We build servo drives and want to sell a small bench robot to go with them. Our customers move small parts between trays and fixtures by hand today, and they ask for a four-axis SCARA arm.

1. Volume: 100 a year, for at least three years.
2. Work: payload 3 kg, reach 400 mm, vertical travel 150 mm. It must reach any point from 250 to 400 mm from its base axis, up to 80° either side of straight ahead, and turn the part to any angle.
3. Top speeds: shoulder 360°/s, elbow 540°/s, lift 1,000 mm/s, part rotation 1,680°/s.
4. It must return to a taught point within 0.1 mm.
5. Tools: flange to ISO 9409-1-31.5-4-M5, at least 100 mm above the table when raised. A 4 mm air line must reach the outer arm.
6. Place: the foot sits on a 280 × 220 mm pad with four M10 threads on 218 × 166 mm. The guard's roof is 720 mm above the pad. Mass is under 30 kg, so that two people can lift it.
7. Supply: our separate cabinet, with four 230 V drives (one of 400 W, one of 200 W, two of 100 W) and 24 V. No homing run after a night switched off.
8. If control fails at full speed with full load, the arm must stop without breaking or striking itself. The load must not sink when power is lost.
9. Operators reach in beside the arm, so no cable or hose may hang between base and outer arm. Cables that flex must be replaceable without taking the joints apart.
10. Dry indoor hall. No grease may drip on the parts.
11. Cost: under 7,000 dollars for parts and labour, tooling spread over three years.
12. We have a small machine shop without heat treatment. One fitter builds each robot with hand tools.

---

## What the work asks of each axis

I call the shoulder J1, the elbow J2, the lift J3 and the part's rotation J4. Links of 260 and 140 mm give the 400 mm reach. With the elbow bent 111°, the tool comes in to √(260² + 140² − 0.717 × 260 × 140) = 247 mm, inside the 250 asked. So J2 gets ±111° and J1 gets ±90°.

The drives are given, so the ratios must fit them. A return within 0.1 mm at 400 mm is 0.014° at the shoulder. That calls for gears without backlash, so J1 and J2 get strain wave gears of ratio 50.

| Axis | Motor speed at top speed | Output, rated / peak |
|---|---|---|
| J1, 400 W | 60 rpm × 50 = 3,000 rpm | 39 / 98 N m, limited by the gear |
| J2, 200 W | 90 rpm × 50 = 4,500 rpm | 24 / 56 N m |
| J3, 100 W | 3,000 rpm × 48/36 = 4,000 rpm | 110 / 330 N |
| J4, 100 W | 280 rpm × 10.8 = 3,020 rpm | 3 / 9 N m |

I estimate the inertia at J1, arm stretched and loaded, at 2.3 kg m². Peak torque then reaches full speed in 2.3 × 6.28 / 98 = 0.15 s. On J3 the motor gives 2π × 0.32 × (48/36) / 0.020 = 134 N, about 110 after losses. The 3 kg load and about 1 kg of shaft weigh 39 N.

## Layouts weighed

| Choice | Taken | Other way, and why it loses |
|---|---|---|
| Lift and rotation | One ball screw spline shaft, the quill, in two turning nuts | A shaft on a sliding carriage takes the J4 motor and its cable up and down on every lift, and needs a rail beside it |
| J1 motor | Upright behind the axis, above the base | In the column, a motor 117 across and 136 long does not fit under a belt 135 above the foot's underside, and it fills the 118 mm wide room that sockets and cable slack need |
| J1 belt | Under the gear | Above the arm, its pulley shuts the cables out of the arm |
| J2 motor | Beside the axis, belt 48:48 | On the axis, it plugs the hollow gear and the cables must hang outside |
| Outer cover | Injection moulded | Printed and painted, I estimate twice the cost with the tool spread over 300. Thermoformed is cheapest, but over a 163 mm draw I expect corners of about 0.5 mm where operators reach in |

## One shaft that lifts and turns

The quill is 20 mm across, bored 14, with a 20 mm lead. Turning only the screw nut lifts it. Turning only the spline nut gives a helix, so the J3 motor must follow J4.

J4 gears down through two belts, 20:60 and 20:72. At 9 N m they pull 87 N and 262 N (9 N m on a 34.4 mm pitch radius), so the second belt is 15 mm wide and the first 9.

At the bottom of its stroke the tool hangs 295 mm below the spline nut. J1 at peak torque accelerates 3 kg at about 17 m/s², a side load of 51 N. With the load at the flange, and the section taken at the root of its grooves, 18.6 mm across, the quill bends by 51 × 295³ / (3 × 206,000 × 3,990) = 0.5 mm, which must settle before a part is placed.

## Cables through two turning joints

Motor cables, signal cable, earth wires and air tube pack into a 12 mm bundle. It rises inside the hollow gears through sleeves that are screwed to the inner arm, bored 22 at J1 and 16.5 at J2. With 0.38 m free at each joint it twists 90/0.38 = 240°/m and 111/0.38 = 290°/m; I buy robot cable rated for 360. Its plugs pass the sleeves, and a hatch under the inner arm opens its clip, so it changes with the joints closed.

J2 to J4 have absolute encoders, kept alive by a cell on a small board in the outer arm; the program shows only the holes for the cell's holder. J1's needs no cell.

## Stopping a runaway arm

Steel dogs on the inner arm meet urethane buffers at 91° and 112°. I estimate 45 J at J1, which crushes its buffer by 12°. That is 8.6 mm at the dog's 41 mm radius: 5.2 kN on average, perhaps 13 kN at the peak. The housing's overhang then sees an estimated 150 MPa, so the foundry heat treats it to T6. If the drive still pushes at its peak, 98 × 0.21 = 21 J come on top. That peak is the gear's limit, set in the drive: should the setting fail too, the motor gives up to 1.27 × 8.5/2.8 × 50 = 193 N m, or 40 J, and the shoulder's new stop must be worked out for that.

The quill's collars meet urethane rings 3 mm beyond each end of the stroke. The upper ring's sleeve stands on the nut plate, so the cover takes no blow.

## Pieces and how they are made

| Pieces | Material | Process, and what it asks |
|---|---|---|
| Base, shoulder housing | A356 | Sand cast on cores, machined; 5 mm walls, 1° draft |
| Arm layers, chassis, nut plate, drive and counter blocks | 6061-T6 | Milled; the arm is split so that each half is pocketed from its open side |
| Shoulder and elbow flanges, joint and motor rings, motor seat, upper sleeve, stepped boss, pillars | 6061-T6 | Turned |
| Four pulleys, on the two gears and the two nuts | 6061-T6 | Turned from toothed bar |
| Drive shaft, countershaft | C45 | Turned, keyways milled |
| Dogs | C45 | Milled |
| Stud, collars, tool flange | Stainless 303 | Turned |
| Rear panel, board tray | DC01 | Laser cut, bent |
| Floor plate, hatch | 5052-H32 | Laser cut |
| Motor plates, bearing cap | S235 | Laser cut, tapped |
| Cable sleeves | Acetal | Turned |
| Outer cover | ABS | Moulded; 3 mm wall, 1° draft |
| Elbow seal | Felt | Cut from sheet |
| Encoder board | FR4 | Etched |

Servos, gears, quill with nuts, bearings, belts, the other pulleys, buffers and connectors are bought.

## Building and servicing it alone

The fitter builds upward: J1 gear and drive line on the base, lower arm layer, J2 gear, upper layer, then housing and motor. The chassis follows with its drives, then pillars, nut plate and quill. The cables are drawn in from the rear opening, and the covers close last.

The four belts of J2, J3 and J4 are tightened by pulling a motor plate or the counter block with a spring gauge, without idlers. The J1 belt's roller is reached through the floor plate, so the robot must come off its table for that, which takes two people.

## Check against the brief

| Item | Verdict |
|---|---|
| 1 Volume | Met: no piece needs a larger run; the cover's tool counts on 300 |
| 2 Work | Field met: 247 to 400 mm, ±90° at the shoulder, ±360° at the part. Travel missed on a flat table: the quill moves 150 mm, but the flange starts 116 mm up, so the last 34 mm can be used only if the robot stands on a raised pad. A 45 mm riser must go under the foot: 116 + 45 − 150 leaves the bare flange 11 mm above the table, of which a runaway lift takes 3 + 6, and 651 + 45 = 696 mm still passes under the roof. Its shape, and how it is screwed to foot and pad, have to be worked out. A gripper takes its length off the travel. 3 kg at full speed: to be tested, with the J1 gear's tilting load of about 45 N m |
| 3 Speeds | To be tested: J2 and J3 run their motors well above the rated 3,000 rpm |
| 4 Return within 0.1 mm | To be tested, with the quill's settling time |
| 5 Tools | Met: the flange has four M5 threads on 31.5 mm and is 116 mm up when raised; the air line ends on the cover |
| 6 Place | Met: foot 248 × 196 mm, its holes for M10 on 218 × 166 mm; 651 mm high with the quill 3 mm past its top position and the stop there squeezed by 6, or 696 on the riser; about 24 kg by estimate, without the riser, which is lifted on its own |
| 7 Supply | Motors met: all four match the drives. Start without homing: met for J1 only, as the cell that J2 to J4 need overnight, and its holder, are not in the model yet and must be added to the board |
| 8 Runaway | Shoulder alone: to be tested, as only about 1° is left beyond the crushed buffer; missed if the drive still pushes, as that 1° takes only about 10 of the extra 21 J. Its stop must move in by up to 9°, as the field needs only 80°, and its buffers and the overhang must be worked out with that push and with the elbow's blow. Elbow alone: to be tested. Its buffer gives 8°, over which a drive that still pushes adds 56 × 0.14 = 8 J. The boss under the outer arm meets the inner arm at 130°, so a stop at 121° would leave 1°, which takes only about 6 J; the stop at 112° leaves 130 − 112 − 8 = 10°, and those 8 J need under 2° of it. Lift: to be tested, as on the way up only the lower collar's clamp, with two M4 screws, holds the blow of an estimated 3 kN. Part's rotation: to be tested with that clamp, as J4 has no stop, and with the screw nut held it screws the quill onto a bumper, with about 2π × 0.32 × 2.8/0.9 × (48/36) / 0.020 = 417 N before J3's motor gives way. Both joints at once: missed as long as the shoulder is, as the elbow's blow comes on top there. The cover itself keeps clear: with both buffers crushed, the quill stands 158 mm to the side of the J1 axis, which leaves 158 − 69.5 − 63 = 25 mm between cover and housing. The J1 motor's plugs leave to the rear and stand about 27 mm behind the foot; at the motor's side, the cover would run about 15 mm into the power plug |
| 8 Sinking load | Missed. The brake holds the screw nut, but J4 has none. The 39 N tries to turn the quill with 39 × 0.020 / 2π = 0.12 N m, which only the friction of J4's drive resists. J4 must get a braked motor too. It is 36 mm longer and reaches past the air tube's loop, and the encoder board has no plug for a second brake, so tube, leads and board have to be laid out anew |
| 9 Cables | Met: all that lead to the outer arm run inside, twisted by at most 290 of the rated 360°/m, and the motor plugs, √(12² + 8²) = 14.4 mm across corners, pass the 16.5 mm sleeve |
| 10 Grease | To be tested: both gears have shaft seals, but the greased quill is bare |
| 11 Cost | Not costed: parts, labour and tooling must be added up against the 7,000 dollars before release. The moulded cover and stock belts serve it; J4's brake and the riser add to it |
| 12 Shop | Met, if a hand press counts as a hand tool: bearings are pressed on, and dowels, clinch nuts and standoffs in. Only the foundry heat treats. The floor plate goes on last, from below, so the fitter needs a stand or hoist that holds the 24 kg robot meanwhile |

The four changes that this table asks for, to the foot's riser, the shoulder's stop, J4's motor and the encoders' cell, are not yet in the model that follows. Please don't release the robot for building until all four are settled and the cost is known.

design.py (build123d, millimetres) builds the pieces and their assembly, and ends with product, the parts list, where each made piece names the folder of its shop programs. Its other words: bodies: what moves as one, the first standing still; joins: how the copies of a body hold; joints: a tree, each at 0 in the pose drawn; stops: copies that meet at the end of a range; couples: gears, screws, belts and cables; cables: drawn only; order: each copy with the way it comes from, and how far; show: about six seconds of the product at work; stands: false if it is held, hung or bolted down; mounted: what a wall, door or bench holds; carries: the load of its use; yearly: how many are made in a year; spec: the ratings, loads, sizes and flows of such a product; drives: what moves each axis; tools: tool points with their payload. Part 1 of 4:

FILE: design.py
"""Four-axis pedestal SCARA, 400 mm reach, with a ball screw spline."""
import functools
import math

from build123d import *


# ---------------------------------------------------------------- axes and levels
INNER_LINK, OUTER_LINK, STROKE, LEAD = 260, 140, 150, 20
J1_POSE, J2_POSE = -17, 22
J1_LIMIT, J2_LIMIT, J4_LIMIT = 90, 111, 360  # the field needs 80 of J1 and 110 of J2
J1_STOP, J2_STOP, OVERTRAVEL = 91, 112, 3  # where J1, J2 and, past each end of its stroke, J3 first touch their buffers
GEAR_RATIO = 50
SEAT_Z, FLANGE_Z, RING_Z, COLUMN_Z = 162, 173, 184, 190
ARM_Z, LAYER = 193, 37
SEAM_Z, ARM_TOP = ARM_Z + LAYER, ARM_Z + 2 * LAYER
OVERHANG_Z, HOUSING_TOP, MOTOR_Z = 269, 311, 332
CHASSIS_Z, COVER_Z, FLOOR_Z, DECK_Z, NUT_PLATE_Z, RECESS_Z = 270, 275, 282, 308, 382, 423
TOOL_Z, LOWER_COLLAR_Z, TOP_COLLAR_Z, QUILL_TOP = 116, 216, 630, 642

# ---------------------------------------------------------------- shop standards
PITCH = {2.5: 0.45, 3: 0.5, 4: 0.7, 5: 0.8, 6: 1, 8: 1.25}  # ISO metric coarse
CLEAR = {3: 3.4, 4: 4.5, 5: 5.5, 6: 6.6, 8: 9}  # ISO 273 medium
COUNTERBORE, SUNK = {3: 6, 4: 8, 5: 9.5, 6: 11, 8: 15}, {4: 4.5, 5: 5.5, 6: 6.5, 8: 8.5}  # diameter, depth
SOCKET_HEAD = {3: (5.5, 2.5), 4: (7, 3), 5: (8.5, 4), 6: (10, 5), 8: (13, 6)}  # ISO 4762: head, key
PLAY, TIGHT, LEAD_IN, SLIDE = 0.04, 0.02, 0.5, 2  # off a spigot; off a dowel's press seat; chamfer; travel each way to tension a belt
DOWEL_FLOAT = 0.5  # of two dowels, the second stands in a slot and has this much room each way
WIDE_PLAY, DRAFT, POCKET_DRAFT = 0.15, 1, 2  # off the large spigots, which are set true as they are screwed down
EDGE_BREAK = 0.3  # on the rims of recesses and seats that a hand meets
K5, SMALL_K5, SLIP, H7 = 0.01, 0.005, 0.02, 0.02  # on a shaft in its bearing; the same for thin rings; off a shaft in its hub; on the seat of an outer ring, which slides in
BEARINGS = {"6002": (15, 32, 9, 20.4), "6702": (15, 21, 4, 16.8), "6806": (30, 42, 7, 33.8),
            "6808": (40, 52, 7, 43.8), "F6001": (12, 28, 8, 17)}  # bore, outside, width, inner ring
BEARING_FLANGE, SHAFT_SEAL = 1.5, (10, 4)  # a lip seal: outside less bore, and width
WAVE_ROOM, WAVE_BAND = 1.5, 3  # the wave washer behind a floating outer ring holds a gear's input shaft down against the wave generator's thrust
WAVE_WASHERS = {"6808": (0.55, 2.9), "6806": (0.45, 2.5)}  # thick, high when free
# Grooves of the toothed bar, by pitch: GT3 3MGT and HTD 5M. Their flanks are drawn as a root arc between two tip arcs
TOOTH = {3: dict(make="GT3", code="3MGT", line=0.38, deep=1.2, root=0.92, tip=0.25, back=1.27),
         5: dict(make="HTD", code="5M", line=0.57, deep=2.16, root=1.56, tip=0.48, back=1.7)}
NARROW_BELT, WIDE_BELT = 9, 15


def ring_of(count, d, first=0, centre=(0, 0)):
    turns = [math.radians(first + 360 * k / count) for k in range(count)]
    return [(centre[0] + d / 2 * math.cos(t), centre[1] + d / 2 * math.sin(t)) for t in turns]


def both_sides(*spots):
    return [(x, side * y) for x, y in spots for side in (1, -1)]


def polar(r, angle):
    return r * math.cos(math.radians(angle)), r * math.sin(math.radians(angle))


# ---------------------------------------------------------------- base
FOOT_X, FOOT_W, FOOT_T, FOOT_R, FOOT_BREAK = (-50, 198), 196, 16, 8, 1
FOOT_HOLES, FOOT_HOLE_D, FOOT_RECESS = both_sides((-35, 83), (183, 83)), 11, (18, 5)  # for M10
RIM_DRILL = (20, 118)  # breaks the recesses' rims, where the column leaves no room for a chamfer mill's holder (d, point)
FOOT_DOWELS, FOOT_DOWEL_D = both_sides((74, 83)), 6  # from below
COLUMN_X, COLUMN_W, COLUMN_FRONT_R, COLUMN_REAR_R, COLUMN_EDGE_R = (-41, 182), 128, 32, 5, 3
COLUMN_WALL, COLUMN_ROOT_R, DOOR_POST, ROOM_R = 5, 4, (154, 8), 3  # wall, and the thicker posts at the back (from x, thick)
FOOT_RELIEF, RELIEF_DEPTH = [(-20, 62), (86, 168)], 9  # under the foot
CEILING, SILL = [(76, SEAT_Z + 1), (84, 173)], (176, 30)  # step under the deck and sill of the rear opening (x, z)
SEAT_D, SEAT_GAP, HORN_X = 146, 0.5, 41
RIDGE, SEAT_RIDGE = (width / 2 * math.tan(math.radians(DRAFT)) for width in (COLUMN_W, SEAT_D))  # what the draft adds at the parting
PILOT_D, PILOT_H, THROAT_D = 90, 4, 66
FLANGE_BOLTS = ring_of(8, 120, 22.5)  # M5
FLOOR_PLATE, FLOOR_PLATE_T, FLOOR_PLATE_Z, FLOOR_SCREWS = ((-46, 188), 136, 10), 2, 5, both_sides((-40.5, 18), (182, 40))  # x, wide, corner
PANEL_W, PANEL_Z, PANEL_T, PANEL_LEG, PANEL_TAB = 117, (28, 179), 2, 21, (106, 5)
PANEL_X, PANEL_SCREW_X, PANEL_SCREW_Z = COLUMN_X[1] - 1, 169, (35, 172)
PANEL_SEAT = (PANEL_W + 0.2, PANEL_Z[1] - PANEL_Z[0] + 11, 5.5)  # wide, high, corner
POWER_AT, SIGNAL_AT, AIR_AT, EARTH_AT = (24, 75), (-24, 75), (0, 46), (36, 130)  # (y, z) on the panel
SOCKET_THREAD, AIR_THREAD, CLINCH_D, STANDOFF_D = 20, 12, 5.4, 4.2
WALL_CLIP, WALL_EARTH = (90, 62), (120, 112)  # (x, z) on the far wall: the harness' grip, and the base's own earth stud
COLUMN_SEAM, DRAIN = dict(x=46, z=164, wide=0.8, deep=0.5, saw=50), (2, 27, 2.5)  # a fine line along each side; the hole low in the near side (x, z, d)

# ---------------------------------------------------------------- strain wave gears, hat type with hollow shaft
GEAR_1 = dict(od=110, spline=85, cup=62, width=37, teeth=10, ring=13, race=44, outer_pcd=102, inner_pcd=77, screw=4,
              bore=29, tail=8, bearing="6808", end_pcd=34.5, seals=(66, 90))
GEAR_2 = dict(od=90, spline=70, cup=50, width=31.5, teeth=8.5, ring=11.5, race=36, outer_pcd=84, inner_pcd=62, screw=3,
              bore=21, tail=13, bearing="6806", end_pcd=25.5, seals=(53, 74))
GEAR_PILOT, GEAR_NOSE, CORD = 2, 17, 1.5  # spigot depth; shaft past the spline's face, as tail is past the hat's; O-ring
GEAR_1_Z, GEAR_2_Z = RING_Z - GEAR_PILOT, ARM_TOP  # the circular splines' faces
for gear in (GEAR_1, GEAR_2):
    gear.update(outer_bolts=ring_of(12, gear["outer_pcd"], 15), inner_bolts=ring_of(16, gear["inner_pcd"]), end_bolts=ring_of(6, gear["end_pcd"]))

# ---------------------------------------------------------------- shoulder
RING_D, RING_BORE, RING_H, RING_SCREWS = 130, 112, 8, ring_of(4, 121)
STUD_R, STUD_D, STUD_H, STUD_THREAD, STUD_FLATS, STUD_FLATS_H = 88, 15, 15, (8, 12), 13, 9
STUD_RELIEF = (6.2, 2.5)  # DIN 76 undercut
J1_ZERO = (90, 6, 5, 8)  # a reamed hole in the flange's rim, for the pin that the stud is brought against: angle, level, d, depth
MOTOR_X, MOTOR_TURN = 110, 100  # turned so, the motor's plugs leave to the rear, out of the cover's way
HOUSING_W, NOSE_X, HOUSING_REAR, HOUSING_REAR_R, HOUSING_EDGE_R = 126, -44, 177, 22, 3
SWING_R, CHEEK_X, HOUSING_WALL, ROOF_Z = 92, 73, 5, 300
CROWN = [(-114, 292, 271), (-88, 301, 281), (-50, 307, 288), (-10, 311, 291), (36, 316, 297), (80, 321, 306), (124, 326, 316)]  # x, middle, side
HOUSING_BOLTS, HOUSING_DOWELS, HOUSING_DOWEL, HOUSING_GRIP = both_sides((93, 51), (161, 20)), both_sides((106, 54)), (8, 20), 45
HORN_PAD, PAD_W = (116, 43), 17  # round the front screws and dowels (to x, from y); round the rear screws
COUPLING, COUPLING_Z, COUPLING_SET = (30, 35), 279, (5.5, 29.5)
MOTOR_RING_D, MOTOR_SEAT_D, MOTOR_SEAT_H, MOTOR_SEAT_BORE, MOTOR_SEAT_GRIP = 122, 108, 16, 32, 4
SEAT_NOSE, SEAT_SPIGOT_H, KEY_HOLE_D = (38, 38), 2, 6  # the seat's nose (d, long) centres it in the housing and carries the drive shaft's upper bearing
MOTOR_SEAT_GROOVE, LOCK_Z, LOCK_ANGLES = (104, 8, 14), 11, range(-100, 260, 60)  # groove: root, from, to; set screws
RING_LIFT, RING_LINE = 0.3, (1, 0.3)  # the line round the ring: wide, deep
MOTOR_PILOT, MOTOR_PCD, MOTOR_SCREW = (70, 2.5), 85, 6  # IEC 60072 B14 face FT85
MOTOR_BOLTS = ring_of(4, MOTOR_PCD, 45 + MOTOR_TURN)

# J1 drive line
BLOCK_Z, BLOCK_FLANGE, BLOCK_D, BLOCK_BOLTS, BLOCK_CAP_SCREWS = 160, (46, 84, 8, 8), 45, both_sides((0, 33)), ring_of(4, 39, 45)
CAP_T, CAP_BORE, CAP_R, TOP_BEARING_Z = 6, 27, (26, 9), 274  # the cap's radii: round the shaft, and round the roller's screw
IDLER_AT, IDLER_D, IDLER_BUSH_D, IDLER_THROW, IDLER_Z = (62, -30), 32, 14, 2, (130, 133.5, 152.5)  # an eccentric roller on the belt's back; its hexagon, and the roller from and to
IDLER_SCREW = (IDLER_AT[0] + IDLER_THROW - MOTOR_X, IDLER_AT[1])  # on the cap
SHAFT_Z, SHAFT_TOP, SHAFT_D, SHAFT_END, KEY = 133, 291, 18, (14, 12), (5, 3)  # DIN 6885 key: wide, deep in the shaft
SHAFT_KEYS, SHAFT_TAP = [(136, 18), (280, 10)], (5, 14)  # level, length; thread in its lower end
J1_TEETH, J1_BELT_Z, J1_PULLEY = 36, 135, dict(z=133, face=19, hub=50, cup=44, web=5, bore=28)
DRIVE_HUB, DRIVE_NOSE = 25, (19, 1)  # the drive pulley's hub, which turns in the cap's bore, and its nose (d, long)
PULLEY_HOLE_D = 3.2  # ISO 273 fine

# ---------------------------------------------------------------- stops of J1 and J2
# A steel dog, sunk in the inner arm's top at radius r, meets one of two urethane buffers. Sizes: radial, along the way, high.
# At full speed with 3 kg, J1 brings 45 J and crushes its buffer by 12 deg; J2 brings 19 J and takes 8 deg.
STOP_1 = dict(angle=J1_STOP, r=41, dog=(28, 24, 20), sunk=6, screw=(8, 30), buffer=(28, 30, 18), z=269.5, room=0.4)
STOP_2 = dict(angle=J2_STOP, r=53, dog=(17, 16, 12.5), sunk=5, screw=(6, 25), buffer=(20, 24, 12), z=268, room=6)
STOP_CORNER, DOG_PLAY, DOG_LAND, CHANNEL_W = 3.5, 0.1, 5, 19
STOP_RIB, STOP_LEDGE, BUFFER_SCREW = (-54, -40), (-28, 30, 285), (8, 8)  # in the overhang: x from, to; to x, from y, from z; off the buffer's middle, head sunk

# ---------------------------------------------------------------- inner arm
ARM_W, HUB_R, HUB_X, FLARE_R, ARM_EDGE_R, SEAM_BREAK = 112, 71, 19, 300, 3, 0.7
ARM_FLOOR, ARM_SKIN, ARM_ROOF, ARM_WALL, ARM_POCKET_R, LAND_R = 8, 4, 7, 4.5, 6.5, 7.5
GEAR_ROOM_D, ELBOW_ROOM_D, ELBOW_TOP_D, ELBOW_STEP, HEAD_ROOM = 113, 75, 101, (92, 10), 7  # head room: over the screws on the lower layer
NECK_W = 16.5  # into the elbow
HATCH, HATCH_RIM, HATCH_T, HATCH_DEPTH = ((-276, -107), 48), 10, 2, 17  # under the arm, to the harness' clip, the earth screw and the elbow's sleeve (x, wide)
HATCH_SCREWS = both_sides((-120, 29), (-190, 29), (-260, 29))
LAYER_BOLTS, TAIL_BOLTS, LAYER_GRIP = both_sides((-66, 47), (-144, 47), (-222, 47)), both_sides((68, 28)), 15
LAYER_DOWELS, LAYER_DOWEL = [(-54, 50), (-233, -50)], (6, 16)
BUNDLE_D, CLIP_BORE = 12, 11  # the harness, packed tight; its clips are a size smaller, so that their rubber lining grips it
CLIP_X, CLIP_RISE, CLIP_REACH, CLIP_TAB = -116, CLIP_BORE / 2 + 2, 16, 3  # the harness' clip hangs from the roof
CLIP_BOSS, ARM_EARTH, CLIP_BOSS_Z = 12, (-160, -14), 255
ELBOW_FLANGE_D, ELBOW_FLANGE_Z, ELBOW_RIM, ELBOW_HUB, ELBOW_HOLE_D = 98, 224, 3, (60, 4), 80
SLEEVE_1 = dict(od=27, bore=22, length=102, flange=71, pilot=47.8, mouth=28, screws=ring_of(3, 62))
SLEEVE_2 = dict(od=19, bore=16.5, length=80, flange=58, pilot=39.8, mouth=27, screws=ring_of(3, 49, 60))
SLEEVE_FLANGE_T, SLEEVE_PILOT_H = 3, 2

# ---------------------------------------------------------------- outer arm: J2 at the origin, the quill toward -x
QUILL_AT = (-OUTER_LINK, 0)
COVER_R, COVER_WALL, COVER_EDGE_R, RECESS_D = 69.5, 3, 2, 102
COVER_ROOT_R = COVER_WALL / 2  # in its inside corners
RECESS_EDGE_R = 0.3  # on the recess' rim, which would run out to a feather edge at the nose
COVER_DRAFT = 1  # the cover is moulded: thermoformed to this depth, it would need 3 deg and lose the sharp rim of its nose
COVER_ROOF = [(-215, 438), (-70, 436), (75, 419)]  # an arc through these (x, z)
NOSE_RIM, NOSE_CREASE = (434, 9), (430, 40)  # level abreast of the quill, and fall to the front
COVER_SCREW_Z, COVER_TOP_SCREWS = 289, ring_of(3, 84, 110)
AIR_X, AIR_Z, AIR_SEAT_D, AIR_SEAT_T = 32, 425, 20, 4
CHASSIS_R, CHASSIS_LIP_R, CHASSIS_WALL, CHASSIS_HUB, CHASSIS_EDGE_R = 68, 65.4, 4, (78, 5), 2
CHASSIS_LAND_R, CHASSIS_LAND_Z = 66, COVER_SCREW_Z + 4  # the foot of the lip, on which the cover's skirt is screwed
FELT_D, FELT_T = 86, 4  # the elbow's dust seal, free; it is squeezed to 3
NUT_D, NUT_FLANGE, NUT_BOLTS, NUT_BODY, NUT_PILOT = 48, (64, 6), ring_of(6, 56), 40, (23, 2)
SCREW_NUT, SPLINE_NUT = dict(length=45, top=11, pcd=31), dict(length=59, top=12, pcd=30)
NUT_BOSS_R, RIB_W, PAD_R, CHASSIS_POCKET_R = 33, 16, 6, 5.5
TUB_REAR, TUB_HUB_R, WELL_X, WELL_Z = -8, 35, -67, 279  # the chassis is solid over the stop's channel, and deeper ahead of it
J2_ZERO = ((-59, -58), 6, 9)  # a reamed hole under the chassis, whose pin meets the inner arm's side at J2 = 90: place, d, depth
PILLARS, PILLAR_D, PILLAR_SPIGOT = [(-140, 52), (-140, -52), (-192, 0)], 14, (10, 3)
NUT_PLATE_T, CHASSIS_EARTH = 8, (20, 46)
J2_MOTOR, J3_MOTOR, J4_MOTOR, COUNTER = (-36, 34), (-90.5, 41), (-26, -40), (-80, -30)
J2_EARS, J3_EARS, J4_EARS, COUNTER_EARS = [(-74, 9), (4, 54)], [(-123, 53), (-95, 8.5)], [(3, -54), (17, -47)], [(-112, -53), (-49, -4)]
COUNTER_FOOT, PAD_KNEE = (-98, 5), (-61, 6)  # the block's third foot, which the belts press down; the bend of the rib under it
EAR_PLATE_R, EAR_SLOT, J3_NOTCH = 8, 5, (46, 18)  # notch: wide, and where it starts
SERVO_60 = dict(frame=60, corner=39, length=50, encoder=20, pilot=(50, 3), bolts=ring_of(4, 70, 45), screw=5, flange=7, shaft=(14, 30), plate=6)
SERVO_40 = dict(frame=40, corner=27, length=52, encoder=20, pilot=(30, 2.5), bolts=ring_of(2, 46, 135), screw=4, flange=5, shaft=(8, 25), plate=5)
BRAKE_L, FLAT = 36, 0.5
J2_TEETH, J3_TEETH, J4_TEETH = (48, 48), (36, 48), (20, 60, 20, 72)  # driver first
PULLEY_FACE, WIDE_FACE = NARROW_BELT + 2, WIDE_BELT + 2
SPLINE_PULLEY = dict(hub=46, rise=14, cup=40, web=19)
J2_PULLEY = dict(z=287, face=PULLEY_FACE, hub=38, cup=34, web=4, bore=20)
LOW_BELT_Z = J2_PULLEY["z"] + 1
COUNTER_HUB, COUNTER_EAR_T, COUNTERSHAFT_Z, COUNTER_BORE = (36, 302.5, 330.5), 8, (283, 359), 8
COUNTER_KEY, COUNTER_KEY_L, COUNTER_KEY_Z = (2, 1.2), 14, (285, 336)  # DIN 6885
TRAY_BOLTS, TRAY_T = both_sides((42, 17)), 2
FINGER_X, FINGER, FINGER_HEAD, TIE, TIE_Z = 58, (12, 58), (16, 4), (4.8, 1.2), 356  # the harness is tied to a finger of the tray (wide, high)
TIE_X, TIE_R = 52, BUNDLE_D / 2  # the bundle in the tie
BOARD, BOARD_X, BOARD_HOLES, STANDOFF_H = (38, 66, 1.6), 34, both_sides((-15, 29), (15, 29)), 10
CELL_Y, CELL_PEGS = -11, (10.425, 27.375)  # the cell holder's plus pin, and its pegs from there (Bulgin BX0123)
BOARD_PLUGS = dict(trunk=(14, -8, 12), j2=(-14, 16, 6), j3=(-14, 0, 6), j4=(-14, -16, 6), brake=(14, 16, 2))  # JST PH: x, y, pins
BOSS, BOSS_BOLTS, BOSS_SPIGOT, BOSS_BORE = [(102, 18), (78, 16)], ring_of(4, 90, 45), (76, 2), 69
UPPER_SLEEVE, UPPER_FLANGE, UPPER_BORE = (44, 59), (68, 11), 42  # levels from under the cover's floor; the bore takes in the top collar
UPPER_FOOT, UPPER_SCREWS, UPPER_SPACER_D = (96, 5), ring_of(3, 84, 98), 10  # its foot stands on the nut plate, so that the cover takes no blow
# The quill's bumpers stand free in their wells; at full speed with 3 kg, 7 J squeeze one by 6 mm, at 3 kN
BUMPER, BUMPER_SEAT, BUMPER_FLOOR, BOSS_WELL, QUILL_HOLE = (36, 22, 15), 1, 5, 46, 22

# ---------------------------------------------------------------- quill
QUILL_D, QUILL_BORE, QUILL_Z, HELIX, BALL_GROOVE = 20, 14, TOOL_Z + 4, (340, 14), (1.5, 0.7)  # helix: level, turns
SPLINE_ANGLES, GROOVE_R = (60, 180, 300), QUILL_D / 2 + BALL_GROOVE[0] - BALL_GROOVE[1]
NECK_D, NECK_L, NECK_SLIT_L = 22, 18.5, 18  # the lower collar squeezes the tool sleeve's slit neck onto the quill
TOP_COLLAR = dict(d=41, high=12, bore=18, pitch=1, screws=(6,))  # screwed down on the quill's shoulder, and locked by its clamp
LOWER_COLLAR = dict(d=40, high=19, bore=NECK_D, screws=(5, 14))
COLLAR_SLIT, COLLAR_SCREW_X, COLLAR_GRIP = 1.5, 15, 4.5
TOOL_FLANGE, TOOL_SLEEVE_D, TOOL_BOLTS, TOOL_DOWEL = (40, 9), 24, ring_of(4, 31.5, 45), (0, 15.75)  # ISO 9409-1-31.5-4-M5, holes
QUILL_TURN = 50


# ================================================================ features
def down(spots, z):
    """Places on a face that looks up; holes and screws point along their -z."""
    return [Pos(x, y, z) for x, y in spots]


def up(spots, z):
    return [Pos(x, y, z) * Rot(180, 0, 0) for x, y in spots]


def radial(angle, r, z, centre=(0, 0)):
    return Pos(*centre, z) * Rot(0, 0, angle) * Pos(r, 0, 0) * Rot(0, 90, 0)


def facing(x, y, z):
    return Pos(x, -y, z) * Rot(90, 0, 0)


AXIS = [(0, 0)]
HANGING, STANDING = (Align.CENTER, Align.CENTER, Align.MAX), (Align.CENTER, Align.CENTER, Align.MIN)


HOLE_TABLE = []  # kind, places, diameter and depth of each hole as it is drawn; the programs read it


def holes(places, d, depth, kind="plain"):
    HOLE_TABLE.append((kind, places, d, depth))
    with Locations(*places):
        Cylinder(d / 2, depth, align=HANGING, mode=Mode.SUBTRACT)


def countersinks(places, d):
    HOLE_TABLE.append(("countersink", places, d, d / 2))
    with Locations(*places):
        Cone(0, d / 2, d / 2, align=HANGING, mode=Mode.SUBTRACT)


def lead_ins(places, d):
    HOLE_TABLE.append(("lead-in", places, d, LEAD_IN))
    with Locations(*places):
        Cone(d / 2 - LEAD_IN, d / 2 + LEAD_IN, 2 * LEAD_IN, align=HANGING, mode=Mode.SUBTRACT)


def seats(places, d, depth):
    holes(places, d, depth, "seat")
    lead_ins(places, d)


def tapped(places, m, depth, blind=True):
    holes(places, m, depth, "thread" if blind else "through thread")
    if blind:
        holes(places, m - PITCH[m], depth + 2 * PITCH[m], "core")


def disc(d, spot=AXIS[0]):
    with BuildSketch() as plan:
        with Locations(spot):
            Circle(d / 2)
    return plan.sketch


def post(d, z0, z1, spots=AXIS):
    with Locations(*down(spots, z0)):
        Cylinder(d / 2, z1 - z0, align=STANDING)


def broken(corners):
    """A turned outline (r, z); a third number is that corner's chamfer."""
    points = []
    for k, corner in enumerate(corners):
        if len(corner) == 2:
            points.append(corner)
            continue
        for other in (corners[k - 1], corners[(k + 1) % len(corners)]):
            share = corner[2] / math.dist(corner[:2], other[:2])
            points.append((corner[0] + (other[0] - corner[0]) * share, corner[1] + (other[1] - corner[1]) * share))
    return points


def outline(points, plane=Plane.XZ):
    with BuildSketch(plane) as sketch:
        with BuildLine():
            Polyline(*points, close=True)
        make_face()
    return sketch.sketch


def turned(corners):
    with BuildPart() as part:
        revolve(outline(broken(corners)), Axis.Z)
    return part.part


def tube(bore, od, height, z=0):
    return turned([(bore / 2, z), (od / 2, z), (od / 2, z + height), (bore / 2, z + height)])


def at_level(sketch, z):
    return Pos(0, 0, z) * sketch


def slots(spots, width, z=0):
    """Screw slots along x, for tensioning a belt."""
    with BuildSketch(Plane.XY.offset(z)) as sketch:
        with Locations(*spots):
            SlotCenterToCenter(2 * SLIDE, width)
    return sketch.sketch


def dowel_slot(dowels, d):
    """For the second of two dowels. It points at the first, and so only keeps the piece from turning."""
    (x0, y0), (x1, y1) = dowels
    with BuildSketch() as plan:
        with Locations(dowels[1]):
            SlotCenterToCenter(2 * DOWEL_FLOAT, d + PLAY, rotation=math.degrees(math.atan2(y1 - y0, x1 - x0)))
    return plan.sketch


def dowel_depth(size):
    return size[1] / 2 + 1


def round_corners(sketch, radius, inward=True):
    """The corners of a flat shape that point into it (or out of it), rounded."""
    faces = []
    for face in sketch.faces():
        def inside(vertex):
            around = [Vector(vertex) + Vector(*polar(0.2, angle + 1.3)) for angle in range(0, 360, 10)]
            return sum(face.is_inside(p) for p in around) / len(around)
        corners = [v for v in face.vertices() if (inside(v) > 0.54 if inward else inside(v) < 0.46)]
        faces.append(face.fillet_2d(radius, corners) if corners else face)
    return Sketch(faces)


def reached(sketch, r):
    """As much of each pocket as a cutter of radius r reaches."""
    return Sketch([Face(face.outer_wire().offset_2d(-r).offset_2d(r)) for face in sketch.faces()])


def lobed(*discs):
    """A plate's outline drawn taut round discs (x, y, r)."""
    tangents = []
    for x, y, r in discs:
        for u, v, s in discs:
            if (gap := math.dist((x, y), (u, v))) > abs(r - s):
                way = math.atan2(v - y, u - x) - math.acos((r - s) / gap)
                nx, ny = math.cos(way), math.sin(way)
                if all(a * nx + b * ny + t <= x * nx + y * ny + r + 1e-6 for a, b, t in discs):
                    tangents += [(way % math.tau, 0, (x + r * nx, y + r * ny)), (way % math.tau, 1, (u + s * nx, v + s * ny))]
    with BuildSketch() as sketch:
        if len(tangents) > 2:
            Polygon(*[point for *_, point in sorted(tangents)], align=None)
        for x, y, r in discs:
            with Locations((x, y)):
                Circle(r)
    return sketch.sketch


# ================================================================ base
def column_plan(wall=0, rear=COLUMN_X[1]):
    """Its back rises by the draft to the parting at y = 0."""
    front, half = COLUMN_X[0] + wall, COLUMN_W / 2 - wall
    with BuildSketch() as plan:
        Polygon((front, half), (front, -half), (rear, -half), (rear + RIDGE, 0), (rear, half), align=None)
        fillet(plan.vertices().group_by(Axis.X)[0], COLUMN_FRONT_R - wall)
        fillet(plan.vertices().group_by(Axis.X)[-2], COLUMN_REAR_R)
    return plan.sketch


def foot_plan(stock=0):
    with BuildSketch() as plan:
        with Locations((sum(FOOT_X) / 2, 0)):
            RectangleRounded(FOOT_X[1] - FOOT_X[0] + 2 * stock, FOOT_W + 2 * stock, FOOT_R + stock)
    return plan.sketch


def foot_top(y):
    """The foot's top falls by the draft from the parting at y = 0."""
    return FOOT_T + (FOOT_W / 2 - abs(y)) * math.tan(math.radians(DRAFT))


def column_back(y):
    return COLUMN_X[1] + RIDGE - abs(y) * math.tan(math.radians(DRAFT))


RIM_SLOPE = 1 / math.tan(math.radians(RIM_DRILL[1] / 2))
RIM_POINT_Z = foot_top(FOOT_HOLES[0][1]) - (FOOT_RECESS[0] / 2 + LEAD_IN) * RIM_SLOPE


def base_room(beyond=2):
    """The cored hollow, open below and behind."""
    rear, (start, thick), half = COLUMN_X[1] + beyond, DOOR_POST, COLUMN_W / 2
    side = [(COLUMN_X[0], -beyond), (SILL[0], -beyond), SILL, (rear, SILL[1]), (rear, CEILING[-1][1]), *CEILING[::-1], (COLUMN_X[0], CEILING[0][1])]
    with BuildSketch() as plan:
        add(column_plan(COLUMN_WALL, rear + 10))
        Polygon((start - 12, half - COLUMN_WALL), (start, half - thick), (rear + 10, half - thick), (rear + 10, half), (start - 12, half), align=None, mode=Mode.SUBTRACT)
        split(bisect_by=Plane.XZ, keep=Keep.BOTTOM)
        mirror(about=Plane.XZ)
    with BuildSketch(Plane.XY.offset(-beyond)) as reliefs:
        for x0, x1 in FOOT_RELIEF:
            with Locations(((x0 + x1) / 2, 0)):
                RectangleRounded(x1 - x0, FOOT_W - 2 * COLUMN_WALL - 2, 8)
    with BuildPart() as wings:
        extrude(reliefs.sketch, RELIEF_DEPTH + beyond)
        fillet(wings.edges().group_by(Axis.Z)[-1], ROOM_R)
    with BuildPart() as room:
        extrude(outline(side), COLUMN_W, both=True)
        extrude(at_level(plan.sketch, -beyond), COLUMN_Z + beyond, dir=(0, 0, 1), mode=Mode.INTERSECT)
        fillet([e for e in room.edges() if e.bounding_box().min.Z > SEAT_Z and e.center().X < rear - 0.1 and e.bounding_box().size.Y < half + COLUMN_FRONT_R], ROOM_R)
        add(wings.part)
    return room.part


def panel_recess(legs=False):
    """In the column's back: for the panel's face or, deeper, for its legs."""
    wide, high, corner = PANEL_SEAT
    with BuildSketch(Plane.YZ.offset(COLUMN_X[1] + RIDGE)) as plan:
        with Locations((0, sum(PANEL_Z) / 2)):
            if legs:
                with Locations(*[(side * (wide / 2 - corner), 0) for side in (1, -1)]):
                    SlotOverall(high, 2 * corner, rotation=90)
            else:
                RectangleRounded(wide, high, corner)
    return plan.sketch


PANEL_FLOORS = (PANEL_X - PANEL_T, PANEL_X - PANEL_LEG - 1)


def panel_screws():
    return [Pos(PANEL_SCREW_X, side * COLUMN_W / 2, z) * Rot(-90 * side, 0, 0) for side in (1, -1) for z in PANEL_SCREW_Z]


WALL_SCREWS = [Pos(x, COLUMN_W / 2, z) * Rot(-90, 0, 0) for x, z in ((WALL_CLIP[0], WALL_CLIP[1] + CLIP_REACH), WALL_EARTH)]
SEAM_SAW_Y = (COLUMN_W + COLUMN_SEAM["saw"]) / 2 - COLUMN_SEAM["deep"]


def column_seams():
    start, end = COLUMN_SEAM["x"], COLUMN_X[1]
    with BuildSketch(Plane.XY.offset(COLUMN_SEAM["z"])) as plan:
        with Locations(*both_sides(((start + end) / 2, SEAM_SAW_Y))):
            SlotCenterToCenter(end - start, COLUMN_SEAM["saw"])
    return plan.sketch


def seat_clearing():
    """What is milled off the column's top in front, for the shoulder flange."""
    with BuildSketch() as plan:
        Circle(SEAT_D / 2 + SEAT_GAP)
        with Locations((HORN_X, 0)):
            Rectangle(SEAT_D, 1.2 * SEAT_D, align=(Align.MAX, Align.CENTER))
    return plan.sketch


def block_recess():
    wide, long, _, corner = BLOCK_FLANGE
    with BuildSketch() as plan:
        with Locations((MOTOR_X, 0)):
            RectangleRounded(wide + 1, long + 1, corner - 1)
    return plan.sketch


def floor_plan(play=0):
    (x0, x1), wide, corner = FLOOR_PLATE
    with BuildSketch() as plan:
        with Locations(((x0 + x1) / 2, 0)):
            RectangleRounded(x1 - x0 - 2 * play, wide - 2 * play, corner - play)
    return plan.sketch


def floor_plate_plan():
    with BuildSketch() as plan:
        add(floor_plan(0.5))
        with Locations(*FLOOR_SCREWS):
            Circle(CLEAR[3] / 2, mode=Mode.SUBTRACT)
    return plan.sketch


def make_floor_plate():
    with BuildPart() as plate:
        extrude(floor_plate_plan(), FLOOR_PLATE_T)
    return plate.part


def root_edges(part):
    """Where the column meets the foot."""
    return [e for e in part.edges() if FOOT_T < e.center().Z < FOOT_T + 2 and 1 < abs(e.center().Y) < COLUMN_W / 2 + 1 and COLUMN_X[0] - 1 < e.center().X < COLUMN_X[1] + 2]


def seat_blank():
    """Its underside rises by the draft from the parting at y = 0."""
    with BuildPart() as seat:
        post(SEAT_D, SEAT_Z - SEAT_RIDGE, FLANGE_Z)
        chamfer(seat.edges().group_by(Axis.Z)[-1], EDGE_BREAK)
        extrude(outline([(0, SEAT_Z - SEAT_RIDGE), (SEAT_D, SEAT_Z + SEAT_RIDGE), (SEAT_D, COLUMN_Z), (-SEAT_D, COLUMN_Z), (-SEAT_D, SEAT_Z + SEAT_RIDGE)], Plane.YZ),
                SEAT_D, both=True, mode=Mode.INTERSECT)
    return seat.part


def make_base():
    room, seat, half = base_room(), seat_blank(), FOOT_W / 2
    with BuildPart() as base:
        extrude(foot_plan(), 2 * FOOT_T)
        extrude(outline([(-half, 0), (half, 0), (half, FOOT_T), (0, foot_top(0)), (-half, FOOT_T)], Plane.YZ), 2 * FOOT_X[1], both=True, mode=Mode.INTERSECT)
        chamfer(base.edges().filter_by(Axis.Z, reverse=True).sort_by(Axis.Z)[:-1], FOOT_BREAK)  # all round, but not along the ridge
        extrude(column_plan(), COLUMN_Z)
        fillet(root_edges(base.part), COLUMN_ROOT_R)
        fillet(base.edges().group_by(Axis.Z)[-1], COLUMN_EDGE_R)
        add(seat)
        extrude(at_level(seat_clearing(), FLANGE_Z), COLUMN_Z - FLANGE_Z, mode=Mode.SUBTRACT)
        add(room, mode=Mode.SUBTRACT)
        holes(up(FOOT_HOLES, 0), FOOT_HOLE_D, FOOT_T + 1)
        holes(down(FOOT_HOLES, FOOT_T + 1), FOOT_RECESS[0], FOOT_RECESS[1] + 1)
        lead_ins(up(FOOT_HOLES, 0), FOOT_HOLE_D)
        with Locations(*down(FOOT_HOLES, RIM_POINT_Z)):
            Cone(0, RIM_DRILL[0] / 2, RIM_DRILL[0] / 2 * RIM_SLOPE, align=STANDING, mode=Mode.SUBTRACT)
        seats(up(FOOT_DOWELS, 0), FOOT_DOWEL_D, 9)
        extrude(floor_plan(), FLOOR_PLATE_Z, mode=Mode.SUBTRACT)
        tapped(up(FLOOR_SCREWS, FLOOR_PLATE_Z), 3, 6)
        seats(down(AXIS, FLANGE_Z), PILOT_D, PILOT_H + 0.5)
        holes(down(AXIS, FLANGE_Z), THROAT_D, FLANGE_Z - SEAT_Z)
        tapped(down(FLANGE_BOLTS, FLANGE_Z), 5, 14)
        extrude(at_level(block_recess(), COLUMN_Z), -BLOCK_FLANGE[2], mode=Mode.SUBTRACT)
        seats(down([(MOTOR_X, 0)], COLUMN_Z - BLOCK_FLANGE[2]), BLOCK_D, COLUMN_Z - BLOCK_FLANGE[2] - CEILING[-1][1])
        tapped(down([(MOTOR_X + x, y) for x, y in BLOCK_BOLTS], COLUMN_Z), 6, 18, blind=False)
        tapped(down(HOUSING_BOLTS, COLUMN_Z), 6, 12)
        seats(down(HOUSING_DOWELS, COLUMN_Z), HOUSING_DOWEL[0] - TIGHT, dowel_depth(HOUSING_DOWEL))
        extrude(panel_recess(), PANEL_FLOORS[0] - COLUMN_X[1] - RIDGE, mode=Mode.SUBTRACT)
        chamfer([e for e in base.edges(Select.NEW) if e.bounding_box().min.X > PANEL_X], EDGE_BREAK)
        extrude(panel_recess(True), PANEL_FLOORS[1] - COLUMN_X[1] - RIDGE, mode=Mode.SUBTRACT)
        holes(panel_screws(), CLEAR[4], DOOR_POST[1])
        holes(WALL_SCREWS, CLEAR[4], COLUMN_WALL + 1)
        countersinks(panel_screws() + WALL_SCREWS, 9)
        holes([facing(DRAIN[0], COLUMN_W / 2, DRAIN[1])], DRAIN[2], COLUMN_WALL + 1)
        extrude(column_seams(), COLUMN_SEAM["wide"], mode=Mode.SUBTRACT)
    return base.part


def on_panel(spot, inward=0):
    return Pos(PANEL_X - inward, *spot) * Rot(0, 90, 0)


PANEL_HOLES = [(POWER_AT, SOCKET_THREAD + 0.4), (SIGNAL_AT, SOCKET_THREAD + 0.4), (AIR_AT, AIR_THREAD + 0.4), (EARTH_AT, CLINCH_D)]


def make_rear_panel():
    """Origin: on the floor under its outer face."""
    low, high = PANEL_Z
    with BuildPart() as panel:
        with BuildSketch(Plane.XY.offset(low)) as plan:
            Rectangle(PANEL_LEG, PANEL_W, align=(Align.MAX, Align.CENTER))
            with Locations((-PANEL_T, 0)):
                Rectangle(PANEL_LEG, PANEL_W - 2 * PANEL_T, align=(Align.MAX, Align.CENTER), mode=Mode.SUBTRACT)
            fillet(plan.vertices().group_by(Axis.X)[-2], PANEL_T)
            fillet(plan.vertices().group_by(Axis.X)[-1], 2 * PANEL_T)
        extrude(amount=high - low)
        with BuildSketch(Plane.YZ):
            with Locations((0, (low + high) / 2)):
                RectangleRounded(PANEL_TAB[0], high - low + 2 * PANEL_TAB[1], PANEL_T)
        extrude(amount=-PANEL_T)
        holes([Pos(-PANEL_X, 0, 0) * place for place in panel_screws()], CLINCH_D, 2 * DOOR_POST[1])
        for spot, d in PANEL_HOLES:
            holes([on_panel(spot, PANEL_X)], d, PANEL_T)
    return panel.part


# ================================================================ shoulder
def shoulder_flange_outline():
    """Origin: the face on the base. The gear's lower bearing goes in from above, its shaft seal from below."""
    high, (shaft, seat, width, _) = RING_Z - FLANGE_Z, BEARINGS[GEAR_1["bearing"]]
    pilot, face, bore, seal, floor = (PILOT_D - WIDE_PLAY) / 2, high - GEAR_PILOT, (seat + H7) / 2, (shaft + SHAFT_SEAL[0]) / 2, SHAFT_SEAL[1] - PILOT_H
    return [(seal, -PILOT_H, LEAD_IN), (pilot, -PILOT_H, LEAD_IN), (pilot, 0), (SEAT_D / 2, 0, LEAD_IN), (SEAT_D / 2, high, LEAD_IN), (GEAR_1["spline"] / 2, high, LEAD_IN),
            (GEAR_1["spline"] / 2, face), (bore, face, LEAD_IN), (bore, face - width), (seat / 2 - 2, face - width), (seat / 2 - 2, floor), (seal, floor)]


def make_shoulder_flange():
    high = RING_Z - FLANGE_Z
    with BuildPart() as flange:
        revolve(outline(broken(shoulder_flange_outline())), Axis.Z)
        holes(up(GEAR_1["inner_bolts"], -PILOT_H), CLEAR[4], high + PILOT_H)
        holes(up(GEAR_1["inner_bolts"], -PILOT_H), COUNTERBORE[4], SUNK[4])
        holes(down(FLANGE_BOLTS, high), CLEAR[5], high)
        holes(down(FLANGE_BOLTS, high), COUNTERBORE[5], SUNK[5])
        tapped(down(RING_SCREWS, high), 3, 6)
        holes([radial(J1_ZERO[0], SEAT_D / 2, J1_ZERO[1])], *J1_ZERO[2:], "reamed")
    return flange.part


JOINT_RING = [(RING_BORE / 2, 0, LEAD_IN), (RING_D / 2, 0, LEAD_IN), (RING_D / 2, RING_H, LEAD_IN), (RING_BORE / 2, RING_H, LEAD_IN)]


def make_joint_ring():
    with BuildPart() as ring:
        revolve(outline(broken(JOINT_RING)), Axis.Z)
        holes(down(RING_SCREWS, RING_H), CLEAR[3], RING_H)
        countersinks(down(RING_SCREWS, RING_H), 6.7)
    return ring.part


def buffer_places(stop):
    """Under the middle of each buffer; its y points away from the dog."""
    ahead = (stop["dog"][1] + stop["buffer"][1]) / 2
    return [Rot(0, 0, side * stop["angle"]) * Pos(stop["r"], side * ahead, stop["z"]) * Rot(0, 0, 90 - 90 * side) for side in (1, -1)]


def buffer_top(stop):
    return stop["z"] + stop["buffer"][2]


def buffer_seats(stop):
    with BuildSketch() as plan:
        with Locations(*[Pos(0, 0, -stop["z"]) * place for place in buffer_places(stop)]):
            RectangleRounded(stop["buffer"][0] + stop["room"], stop["buffer"][1], STOP_CORNER)
    return plan.sketch


def buffer_screws(level):
    return [place * up([(0, BUFFER_SCREW[0])], level)[0] for place in buffer_places(STOP_1)]


def dog_plan(stop, play=0, spot=AXIS[0]):
    with BuildSketch() as plan:
        with Locations(spot):
            RectangleRounded(stop["dog"][0] + play, stop["dog"][1] + play, STOP_CORNER)
    return plan.sketch


def dog_h(stop):
    return stop["sunk"] + stop["dog"][2]


def dog(stop):
    """Origin: the floor of its pocket."""
    m, high = stop["screw"][0], dog_h(stop)
    with BuildPart() as block:
        extrude(dog_plan(stop), high)
        chamfer(block.edges().group_by(Axis.Z)[0], LEAD_IN)
        holes(up(AXIS, 0), CLEAR[m], high)
        holes(down(AXIS, high), COUNTERBORE[m], SUNK[m])
    return block.part


def make_shoulder_dog():
    return dog(STOP_1)


def make_elbow_dog():
    return dog(STOP_2)


def housing_plan(wall=0):
    with BuildSketch() as plan:
        with Locations((NOSE_X, 0)):
            Rectangle(HOUSING_REAR - wall - NOSE_X, HOUSING_W - 2 * wall, align=(Align.MIN, Align.CENTER))
        fillet(plan.vertices().group_by(Axis.X)[-1], HOUSING_REAR_R - wall)
        with Locations((NOSE_X, 0)):
            Circle(HOUSING_W / 2 - wall)
    return plan.sketch


def leg_plan(wall=0):
    """Behind the arm's swing."""
    with BuildSketch() as plan:
        add(housing_plan(wall))
        Circle(SWING_R + wall, mode=Mode.SUBTRACT)
        with Locations((CHEEK_X + 4 * wall, 0)):
            Rectangle(3 * SWING_R, 2 * HOUSING_W, align=(Align.MAX, Align.CENTER), mode=Mode.SUBTRACT)
    return plan.sketch


def above_crown(drop=0):
    """With drop, the roof's underside, which also stays below the flat top."""
    reach = HOUSING_W / 2 + 3
    sections = []
    for x, middle, side in CROWN:
        if drop:
            middle, side = min(middle, HOUSING_TOP), min(side + 1, HOUSING_TOP - 3)
        with BuildSketch(Plane.YZ.offset(x)) as section:
            with BuildLine():
                ThreePointArc((-reach, side - drop), (0, middle - drop), (reach, side - drop))
                Polyline((reach, side - drop), (reach, MOTOR_Z + 10), (-reach, MOTOR_Z + 10), (-reach, side - drop))
            make_face()
        sections.append(section.sketch)
    with BuildPart() as part:
        loft(sections)
    return part.part


def drafted(plan, z, height, angle):
    """A plan raised from z (or lowered, if height is negative), narrowing by the draft."""
    with BuildPart() as part:
        extrude(at_level(plan, z), height)
        sides = [f for f in part.faces() if abs(f.normal_at().Z) < 0.01]
        draft(sides, Plane((0, 0, z), z_dir=(0, 0, math.copysign(1, height))), angle)
    return part.part


def housing_outside(stock=0):
    """Parted at the overhang's underside; stock lengthens the leg."""
    top = drafted(housing_plan(), OVERHANG_Z, HOUSING_TOP - OVERHANG_Z, DRAFT)
    leg = drafted(leg_plan(), OVERHANG_Z, COLUMN_Z - stock - OVERHANG_Z, DRAFT)
    crown = above_crown()
    with BuildPart() as outside:
        add(top)
        add(crown, mode=Mode.SUBTRACT)
        walls = [f for f in outside.faces() if abs(f.normal_at().Z) < 0.05]
        fillet([e for f in walls for e in f.edges() if e.bounding_box().min.Z > OVERHANG_Z + 5], HOUSING_EDGE_R)
        add(leg)
    return outside.part


def overhang_room_plan():
    with BuildSketch() as plan:
        add(housing_plan(HOUSING_WALL))
        with Locations((CHEEK_X - 4, 0)):
            Rectangle(HOUSING_W, 2 * HOUSING_W, align=(Align.MIN, Align.CENTER), mode=Mode.SUBTRACT)
        fillet(plan.vertices().group_by(Axis.X)[-1], 10)
    return plan.sketch


def shaft_room_plan():
    with BuildSketch() as plan:
        add(leg_plan(HOUSING_WALL + 0.5))
        with Locations(*both_sides((HORN_PAD[0] - 30, HORN_PAD[1] + 30))):
            RectangleRounded(60, 60, 7, mode=Mode.SUBTRACT)
        for x, y in HOUSING_BOLTS[2:]:
            with Locations((x + 10, y)):
                SlotCenterToCenter(20, PAD_W, mode=Mode.SUBTRACT)
    return round_corners(plan.sketch, 5, inward=False)


def housing_rooms(stock=0):
    """The two cored hollows: under the overhang, round the buffers' rib and ledges, and in the leg."""
    foot, high, (ledge_x, ledge_y, ledge_z) = COLUMN_Z - stock, HOUSING_TOP - OVERHANG_Z, STOP_LEDGE
    hollow, crown = drafted(overhang_room_plan(), OVERHANG_Z, high, POCKET_DRAFT), above_crown(HOUSING_WALL + 0.5)
    with BuildPart() as front:
        add(hollow)
        add(crown, mode=Mode.SUBTRACT)
        with Locations((STOP_RIB[0], 0, OVERHANG_Z)):
            Box(STOP_RIB[1] - STOP_RIB[0], HOUSING_W, high, align=(Align.MIN, Align.CENTER, Align.MIN), mode=Mode.SUBTRACT)
        walls = [f for f in front.faces() if abs(f.normal_at().Z) < 0.05]
        roots = [e for f in walls if f.center().X < 0 and abs(f.normal_at().X) > 0.999 and f.geom_type == GeomType.PLANE for e in f.edges() if e.center().Z > OVERHANG_Z + 3]
        fillet(set(roots + [e for f in walls for e in f.edges() if e.bounding_box().min.Z > OVERHANG_Z + 3]), ROOM_R)
        with Locations(*down(both_sides((STOP_RIB[1] - ROOM_R, (HOUSING_W / 2 + ledge_y) / 2)), ledge_z)):
            Box(ledge_x - STOP_RIB[1] + ROOM_R, HOUSING_W / 2 - ledge_y, high, align=(Align.MIN, Align.CENTER, Align.MIN), mode=Mode.SUBTRACT)
    shaft_room = drafted(shaft_room_plan(), foot, ROOF_Z - foot, DRAFT / 2)
    with BuildPart() as rear:
        add(shaft_room)
        fillet(rear.edges().group_by(Axis.Z)[-1], ROOM_R)
    return [front.part, rear.part]


ACCESS_AT = radial(0, HOUSING_REAR, COUPLING_Z + COUPLING_SET[0])  # for a key to the coupling

def make_shoulder_housing():
    """The casting is heat treated to T6, as its overhang takes the blow of J1's stop. Origin: on the floor, on the first axis."""
    outside, rooms = housing_outside(), housing_rooms()
    with BuildPart() as housing:
        add(outside)
        add(rooms, mode=Mode.SUBTRACT)
        extrude(at_level(buffer_seats(STOP_1), OVERHANG_Z), buffer_top(STOP_1) - OVERHANG_Z, mode=Mode.SUBTRACT)
        tapped(buffer_screws(STOP_1["buffer"][2]), 4, 7)
        seats(down([(MOTOR_X, 0)], HOUSING_TOP), SEAT_NOSE[0], SEAT_NOSE[1] + 0.5)
        holes(up(HOUSING_BOLTS, COLUMN_Z), CLEAR[6], HOUSING_GRIP)
        holes(down(HOUSING_BOLTS, HOUSING_TOP), COUNTERBORE[6], HOUSING_TOP - COLUMN_Z - HOUSING_GRIP)
        seats(up(HOUSING_DOWELS[:1], COLUMN_Z), HOUSING_DOWEL[0], dowel_depth(HOUSING_DOWEL))
        extrude(at_level(dowel_slot(HOUSING_DOWELS, HOUSING_DOWEL[0]), COLUMN_Z), dowel_depth(HOUSING_DOWEL), mode=Mode.SUBTRACT)
        chamfer(housing.edges(Select.LAST).group_by(Axis.Z)[0], LEAD_IN)
        for front in (True, False):
            tapped(down([(MOTOR_X + x, y) for x, y in MOTOR_BOLTS if (x < 0) == front], HOUSING_TOP), 5, HOUSING_TOP - ROOF_Z, blind=front)
        tapped([ACCESS_AT], 8, 2 * HOUSING_WALL, blind=False)
    return housing.part


def motor_seat_outline():
    """Origin: the face on the housing. The spigot for the motor and the seat for the shaft's bearing are turned together, so the coupling runs true."""
    (_, od, width, _), (root, low, high), (nose, long) = BEARINGS["6702"], MOTOR_SEAT_GROOVE, SEAT_NOSE
    r, spigot, seat, pilot = (MOTOR_SEAT_D - WIDE_PLAY) / 2, (MOTOR_PILOT[0] - PLAY) / 2, (od + H7) / 2, (nose - PLAY) / 2
    top, floor = MOTOR_SEAT_H + SEAT_SPIGOT_H, TOP_BEARING_Z + width - HOUSING_TOP
    return [(seat, -long, LEAD_IN), (pilot, -long, LEAD_IN), (pilot, 0), (r, 0, LEAD_IN), (r, low), (root / 2, low), (root / 2, high), (r, high), (r, MOTOR_SEAT_H, LEAD_IN),
            (spigot, MOTOR_SEAT_H), (spigot, top, LEAD_IN), (MOTOR_SEAT_BORE / 2, top, LEAD_IN), (MOTOR_SEAT_BORE / 2, floor), (seat, floor)]


def make_motor_seat():
    """The heads of the motor's screws hang in the counterbores, over its own."""
    with BuildPart() as seat:
        revolve(outline(broken(motor_seat_outline())), Axis.Z)
        holes(down(MOTOR_BOLTS, MOTOR_SEAT_H), CLEAR[5], MOTOR_SEAT_H)
        holes(down(MOTOR_BOLTS, MOTOR_SEAT_H), COUNTERBORE[MOTOR_SCREW], MOTOR_SEAT_H - MOTOR_SEAT_GRIP)
        holes([radial(0, SEAT_NOSE[0] / 2, COUPLING_Z + COUPLING_SET[0] - HOUSING_TOP)], KEY_HOLE_D, KEY_HOLE_D)
    return seat.part


MOTOR_RING_H, RING_LINE_Z = MOTOR_Z - HOUSING_TOP, (LOCK_Z - RING_LINE[0] / 2, LOCK_Z + RING_LINE[0] / 2)


def motor_ring_outline():
    r, root, (low, high) = MOTOR_RING_D / 2, MOTOR_RING_D / 2 - RING_LINE[1], RING_LINE_Z
    return [(MOTOR_SEAT_D / 2, RING_LIFT, LEAD_IN), (r, RING_LIFT, LEAD_IN), (r, low), (root, low), (root, high), (r, high), (r, MOTOR_RING_H, 1),
            (MOTOR_PILOT[0] / 2, MOTOR_RING_H, LEAD_IN), (MOTOR_PILOT[0] / 2, MOTOR_SEAT_H, LEAD_IN), (MOTOR_SEAT_D / 2, MOTOR_SEAT_H)]


def make_motor_ring():
    with BuildPart() as ring:
        revolve(outline(broken(motor_ring_outline())), Axis.Z)
        holes(up(MOTOR_BOLTS, MOTOR_SEAT_H), CLEAR[MOTOR_SCREW], MOTOR_RING_H - MOTOR_SEAT_H)
        tapped([radial(angle, MOTOR_RING_D / 2, LOCK_Z) for angle in LOCK_ANGLES], 5, 9, blind=False)
    return ring.part


def block_plan():
    with BuildSketch() as plan:
        RectangleRounded(BLOCK_FLANGE[0], BLOCK_FLANGE[1], BLOCK_FLANGE[3])
    return plan.sketch


BLOCK_H, BLOCK_SEAT = COLUMN_Z - BLOCK_Z, BEARINGS["6002"][2]


def make_drive_block():
    """Its barrel centres it in the base."""
    with BuildPart() as block:
        extrude(at_level(block_plan(), BLOCK_H), -BLOCK_FLANGE[2])
        post(BLOCK_D - PLAY, 0, BLOCK_H)
        seats(up(AXIS, 0), BEARINGS["6002"][1] + H7, BLOCK_SEAT)
        holes(up(AXIS, 0), CAP_BORE, BLOCK_H)
        tapped(up(BLOCK_CAP_SCREWS, 0), 3, 8)
        holes(down(BLOCK_BOLTS, BLOCK_H), CLEAR[6], BLOCK_FLANGE[2])
    return block.part


def cap_plan():
    blank = lobed((0, 0, CAP_R[0]), (*IDLER_SCREW, CAP_R[1]))
    with BuildSketch() as plan:
        add(blank)
        Circle(CAP_BORE / 2, mode=Mode.SUBTRACT)
    return plan.sketch


def make_bearing_cap():
    """It clamps the drive shaft's lower bearing, and its arm carries the belt's roller."""
    with BuildPart() as cap:
        extrude(cap_plan(), CAP_T, dir=(0, 0, 1))
        holes(up(BLOCK_CAP_SCREWS, 0), CLEAR[3], CAP_T)
        countersinks(up(BLOCK_CAP_SCREWS, 0), 6.7)
        tapped(up([IDLER_SCREW], 0), 6, CAP_T, blind=False)
    return cap.part


def drive_shaft_outline():
    """Origin: its lower end."""
    bore, start, upper, top = BEARINGS["6002"][0], BLOCK_Z - SHAFT_Z, TOP_BEARING_Z - SHAFT_Z, SHAFT_TOP - SHAFT_Z
    land, seat, shoulder, thin, collar = (bore - SLIP) / 2, (bore + K5) / 2, start + BLOCK_SEAT, (bore + SMALL_K5) / 2, BEARINGS["6702"][3] / 2
    end, neck = (SHAFT_END[0] - SLIP) / 2, top - SHAFT_END[1]
    return [(0, 0), (land, 0, LEAD_IN), (land, start - 1), (seat, start), (seat, shoulder), (SHAFT_D / 2, shoulder), (SHAFT_D / 2, upper - 1), (collar, upper),
            (thin, upper), (thin, neck, 0.3), (end, neck), (end, top, LEAD_IN), (0, top)]


def keyway(r, z, length, key=KEY):
    with BuildSketch(Plane.YZ.offset(r - key[1])) as sketch:
        with Locations((0, z + length / 2)):
            SlotOverall(length, key[0], rotation=90)
    return sketch.sketch


KEY_RADII = (BEARINGS["6002"][0] / 2, SHAFT_END[0] / 2)


def make_drive_shaft():
    with BuildPart() as shaft:
        revolve(outline(broken(drive_shaft_outline())), Axis.Z)
        for r, (z, length) in zip(KEY_RADII, SHAFT_KEYS):
            extrude(keyway(r, z - SHAFT_Z, length), KEY[0], mode=Mode.SUBTRACT)
        tapped(up(AXIS, 0), *SHAFT_TAP)
    return shaft.part


# ================================================================ pulleys and belts
def tip_r(teeth, pitch):
    return teeth * pitch / math.tau - TOOTH[pitch]["line"]


def tooth_arcs(teeth, pitch):
    """Three points of each arc round a pulley: land, tip, root, tip, and so on."""
    r, (deep, root, tip) = tip_r(teeth, pitch), (TOOTH[pitch][size] for size in ("deep", "root", "tip"))
    hollow, crest = r - deep + root, r - tip  # radii of the arcs' centres
    half = math.degrees(math.acos((hollow ** 2 + crest ** 2 - (root + tip) ** 2) / (2 * hollow * crest)))
    centre, edge = Vector(polar(crest, half)), Vector(polar(r, half))
    flank = centre + (Vector(hollow, 0) - centre).normalized() * tip
    side = [flank, centre + ((flank + edge) / 2 - centre).normalized() * tip, edge]
    other = [Vector(p.X, -p.Y) for p in side[::-1]]
    arcs = [other, [other[-1], Vector(r - deep, 0), flank], side, [edge, Vector(polar(r, 180 / teeth)), Vector(polar(r, 360 / teeth - half))]]
    return [[p.rotate(Axis.Z, 360 * k / teeth) for p in arc] for k in range(teeth) for arc in arcs]


def toothed(teeth, pitch, z):
    with BuildSketch(Plane.XY.offset(z)) as sketch:
        with BuildLine():
            add([Edge.make_three_point_arc(*arc) for arc in tooth_arcs(teeth, pitch)])
        make_face()
    return sketch.sketch


def bar_pulley(corners, teeth, pitch, start, screws, hole, web):
    """Turned from toothed bar; its teeth run from start to its end, and its screws bear on the web."""
    r, end = tip_r(teeth, pitch), max(corner[1] for corner in corners)
    with BuildPart() as grooves:
        post(2 * r + 4, start, end)
        extrude(toothed(teeth, pitch, start), end - start, dir=(0, 0, 1), mode=Mode.SUBTRACT)
    with BuildPart() as pulley:
        revolve(outline(broken([(x + (x == r), *rest) for x, *rest in corners])), Axis.Z)
        add(grooves.part, mode=Mode.SUBTRACT)
        holes(down(screws, web), hole, web)
    return pulley.part


def input_pulley_outline(gear, size, rim, nose):
    """Origin: the face on the gear's shaft; the teeth end at nose."""
    pilot, start = (BEARINGS[gear["bearing"]][0] + PLAY) / 2, nose - size["face"]
    return [(pilot, -1, 0.3), (size["hub"] / 2, -1, LEAD_IN), (size["hub"] / 2, start), (rim, start), (rim, nose), (size["cup"] / 2, nose, LEAD_IN),
            (size["cup"] / 2, size["web"]), (size["bore"] / 2, size["web"]), (size["bore"] / 2, 0), (pilot, 0)]


J1_NOSE = GEAR_1_Z - GEAR_NOSE - J1_PULLEY["z"]
J2_NOSE = J2_PULLEY["z"] + J2_PULLEY["face"] - GEAR_2_Z - GEAR_NOSE
J1_PULLEY_OUTLINE = input_pulley_outline(GEAR_1, J1_PULLEY, tip_r(J1_TEETH, 5), J1_NOSE)
J2_PULLEY_OUTLINE = input_pulley_outline(GEAR_2, J2_PULLEY, tip_r(J2_TEETH[1], 3), J2_NOSE)
SCREW_PULLEY_OUTLINE = [(NUT_PILOT[0] / 2, 0, LEAD_IN), (tip_r(J3_TEETH[1], 3), 0), (tip_r(J3_TEETH[1], 3), PULLEY_FACE), (NUT_PILOT[0] / 2, PULLEY_FACE)]


def spline_pulley_outline():
    """Origin: the face on the nut. Its hub lifts the teeth level with the pinion."""
    bore, rim, (hub, rise, cup, web) = NUT_PILOT[0] / 2, tip_r(J4_TEETH[3], 3), SPLINE_PULLEY.values()
    return [(bore, 0, LEAD_IN), (hub / 2, 0, LEAD_IN), (hub / 2, rise), (rim, rise), (rim, rise + WIDE_FACE), (cup / 2, rise + WIDE_FACE, LEAD_IN), (cup / 2, web), (bore, web)]


def make_j1_input_pulley():
    return bar_pulley(J1_PULLEY_OUTLINE, J1_TEETH, 5, J1_NOSE - J1_PULLEY["face"], GEAR_1["end_bolts"], PULLEY_HOLE_D, J1_PULLEY["web"])


def make_j2_input_pulley():
    return bar_pulley(J2_PULLEY_OUTLINE, J2_TEETH[1], 3, J2_NOSE - J2_PULLEY["face"], GEAR_2["end_bolts"], PULLEY_HOLE_D, J2_PULLEY["web"])
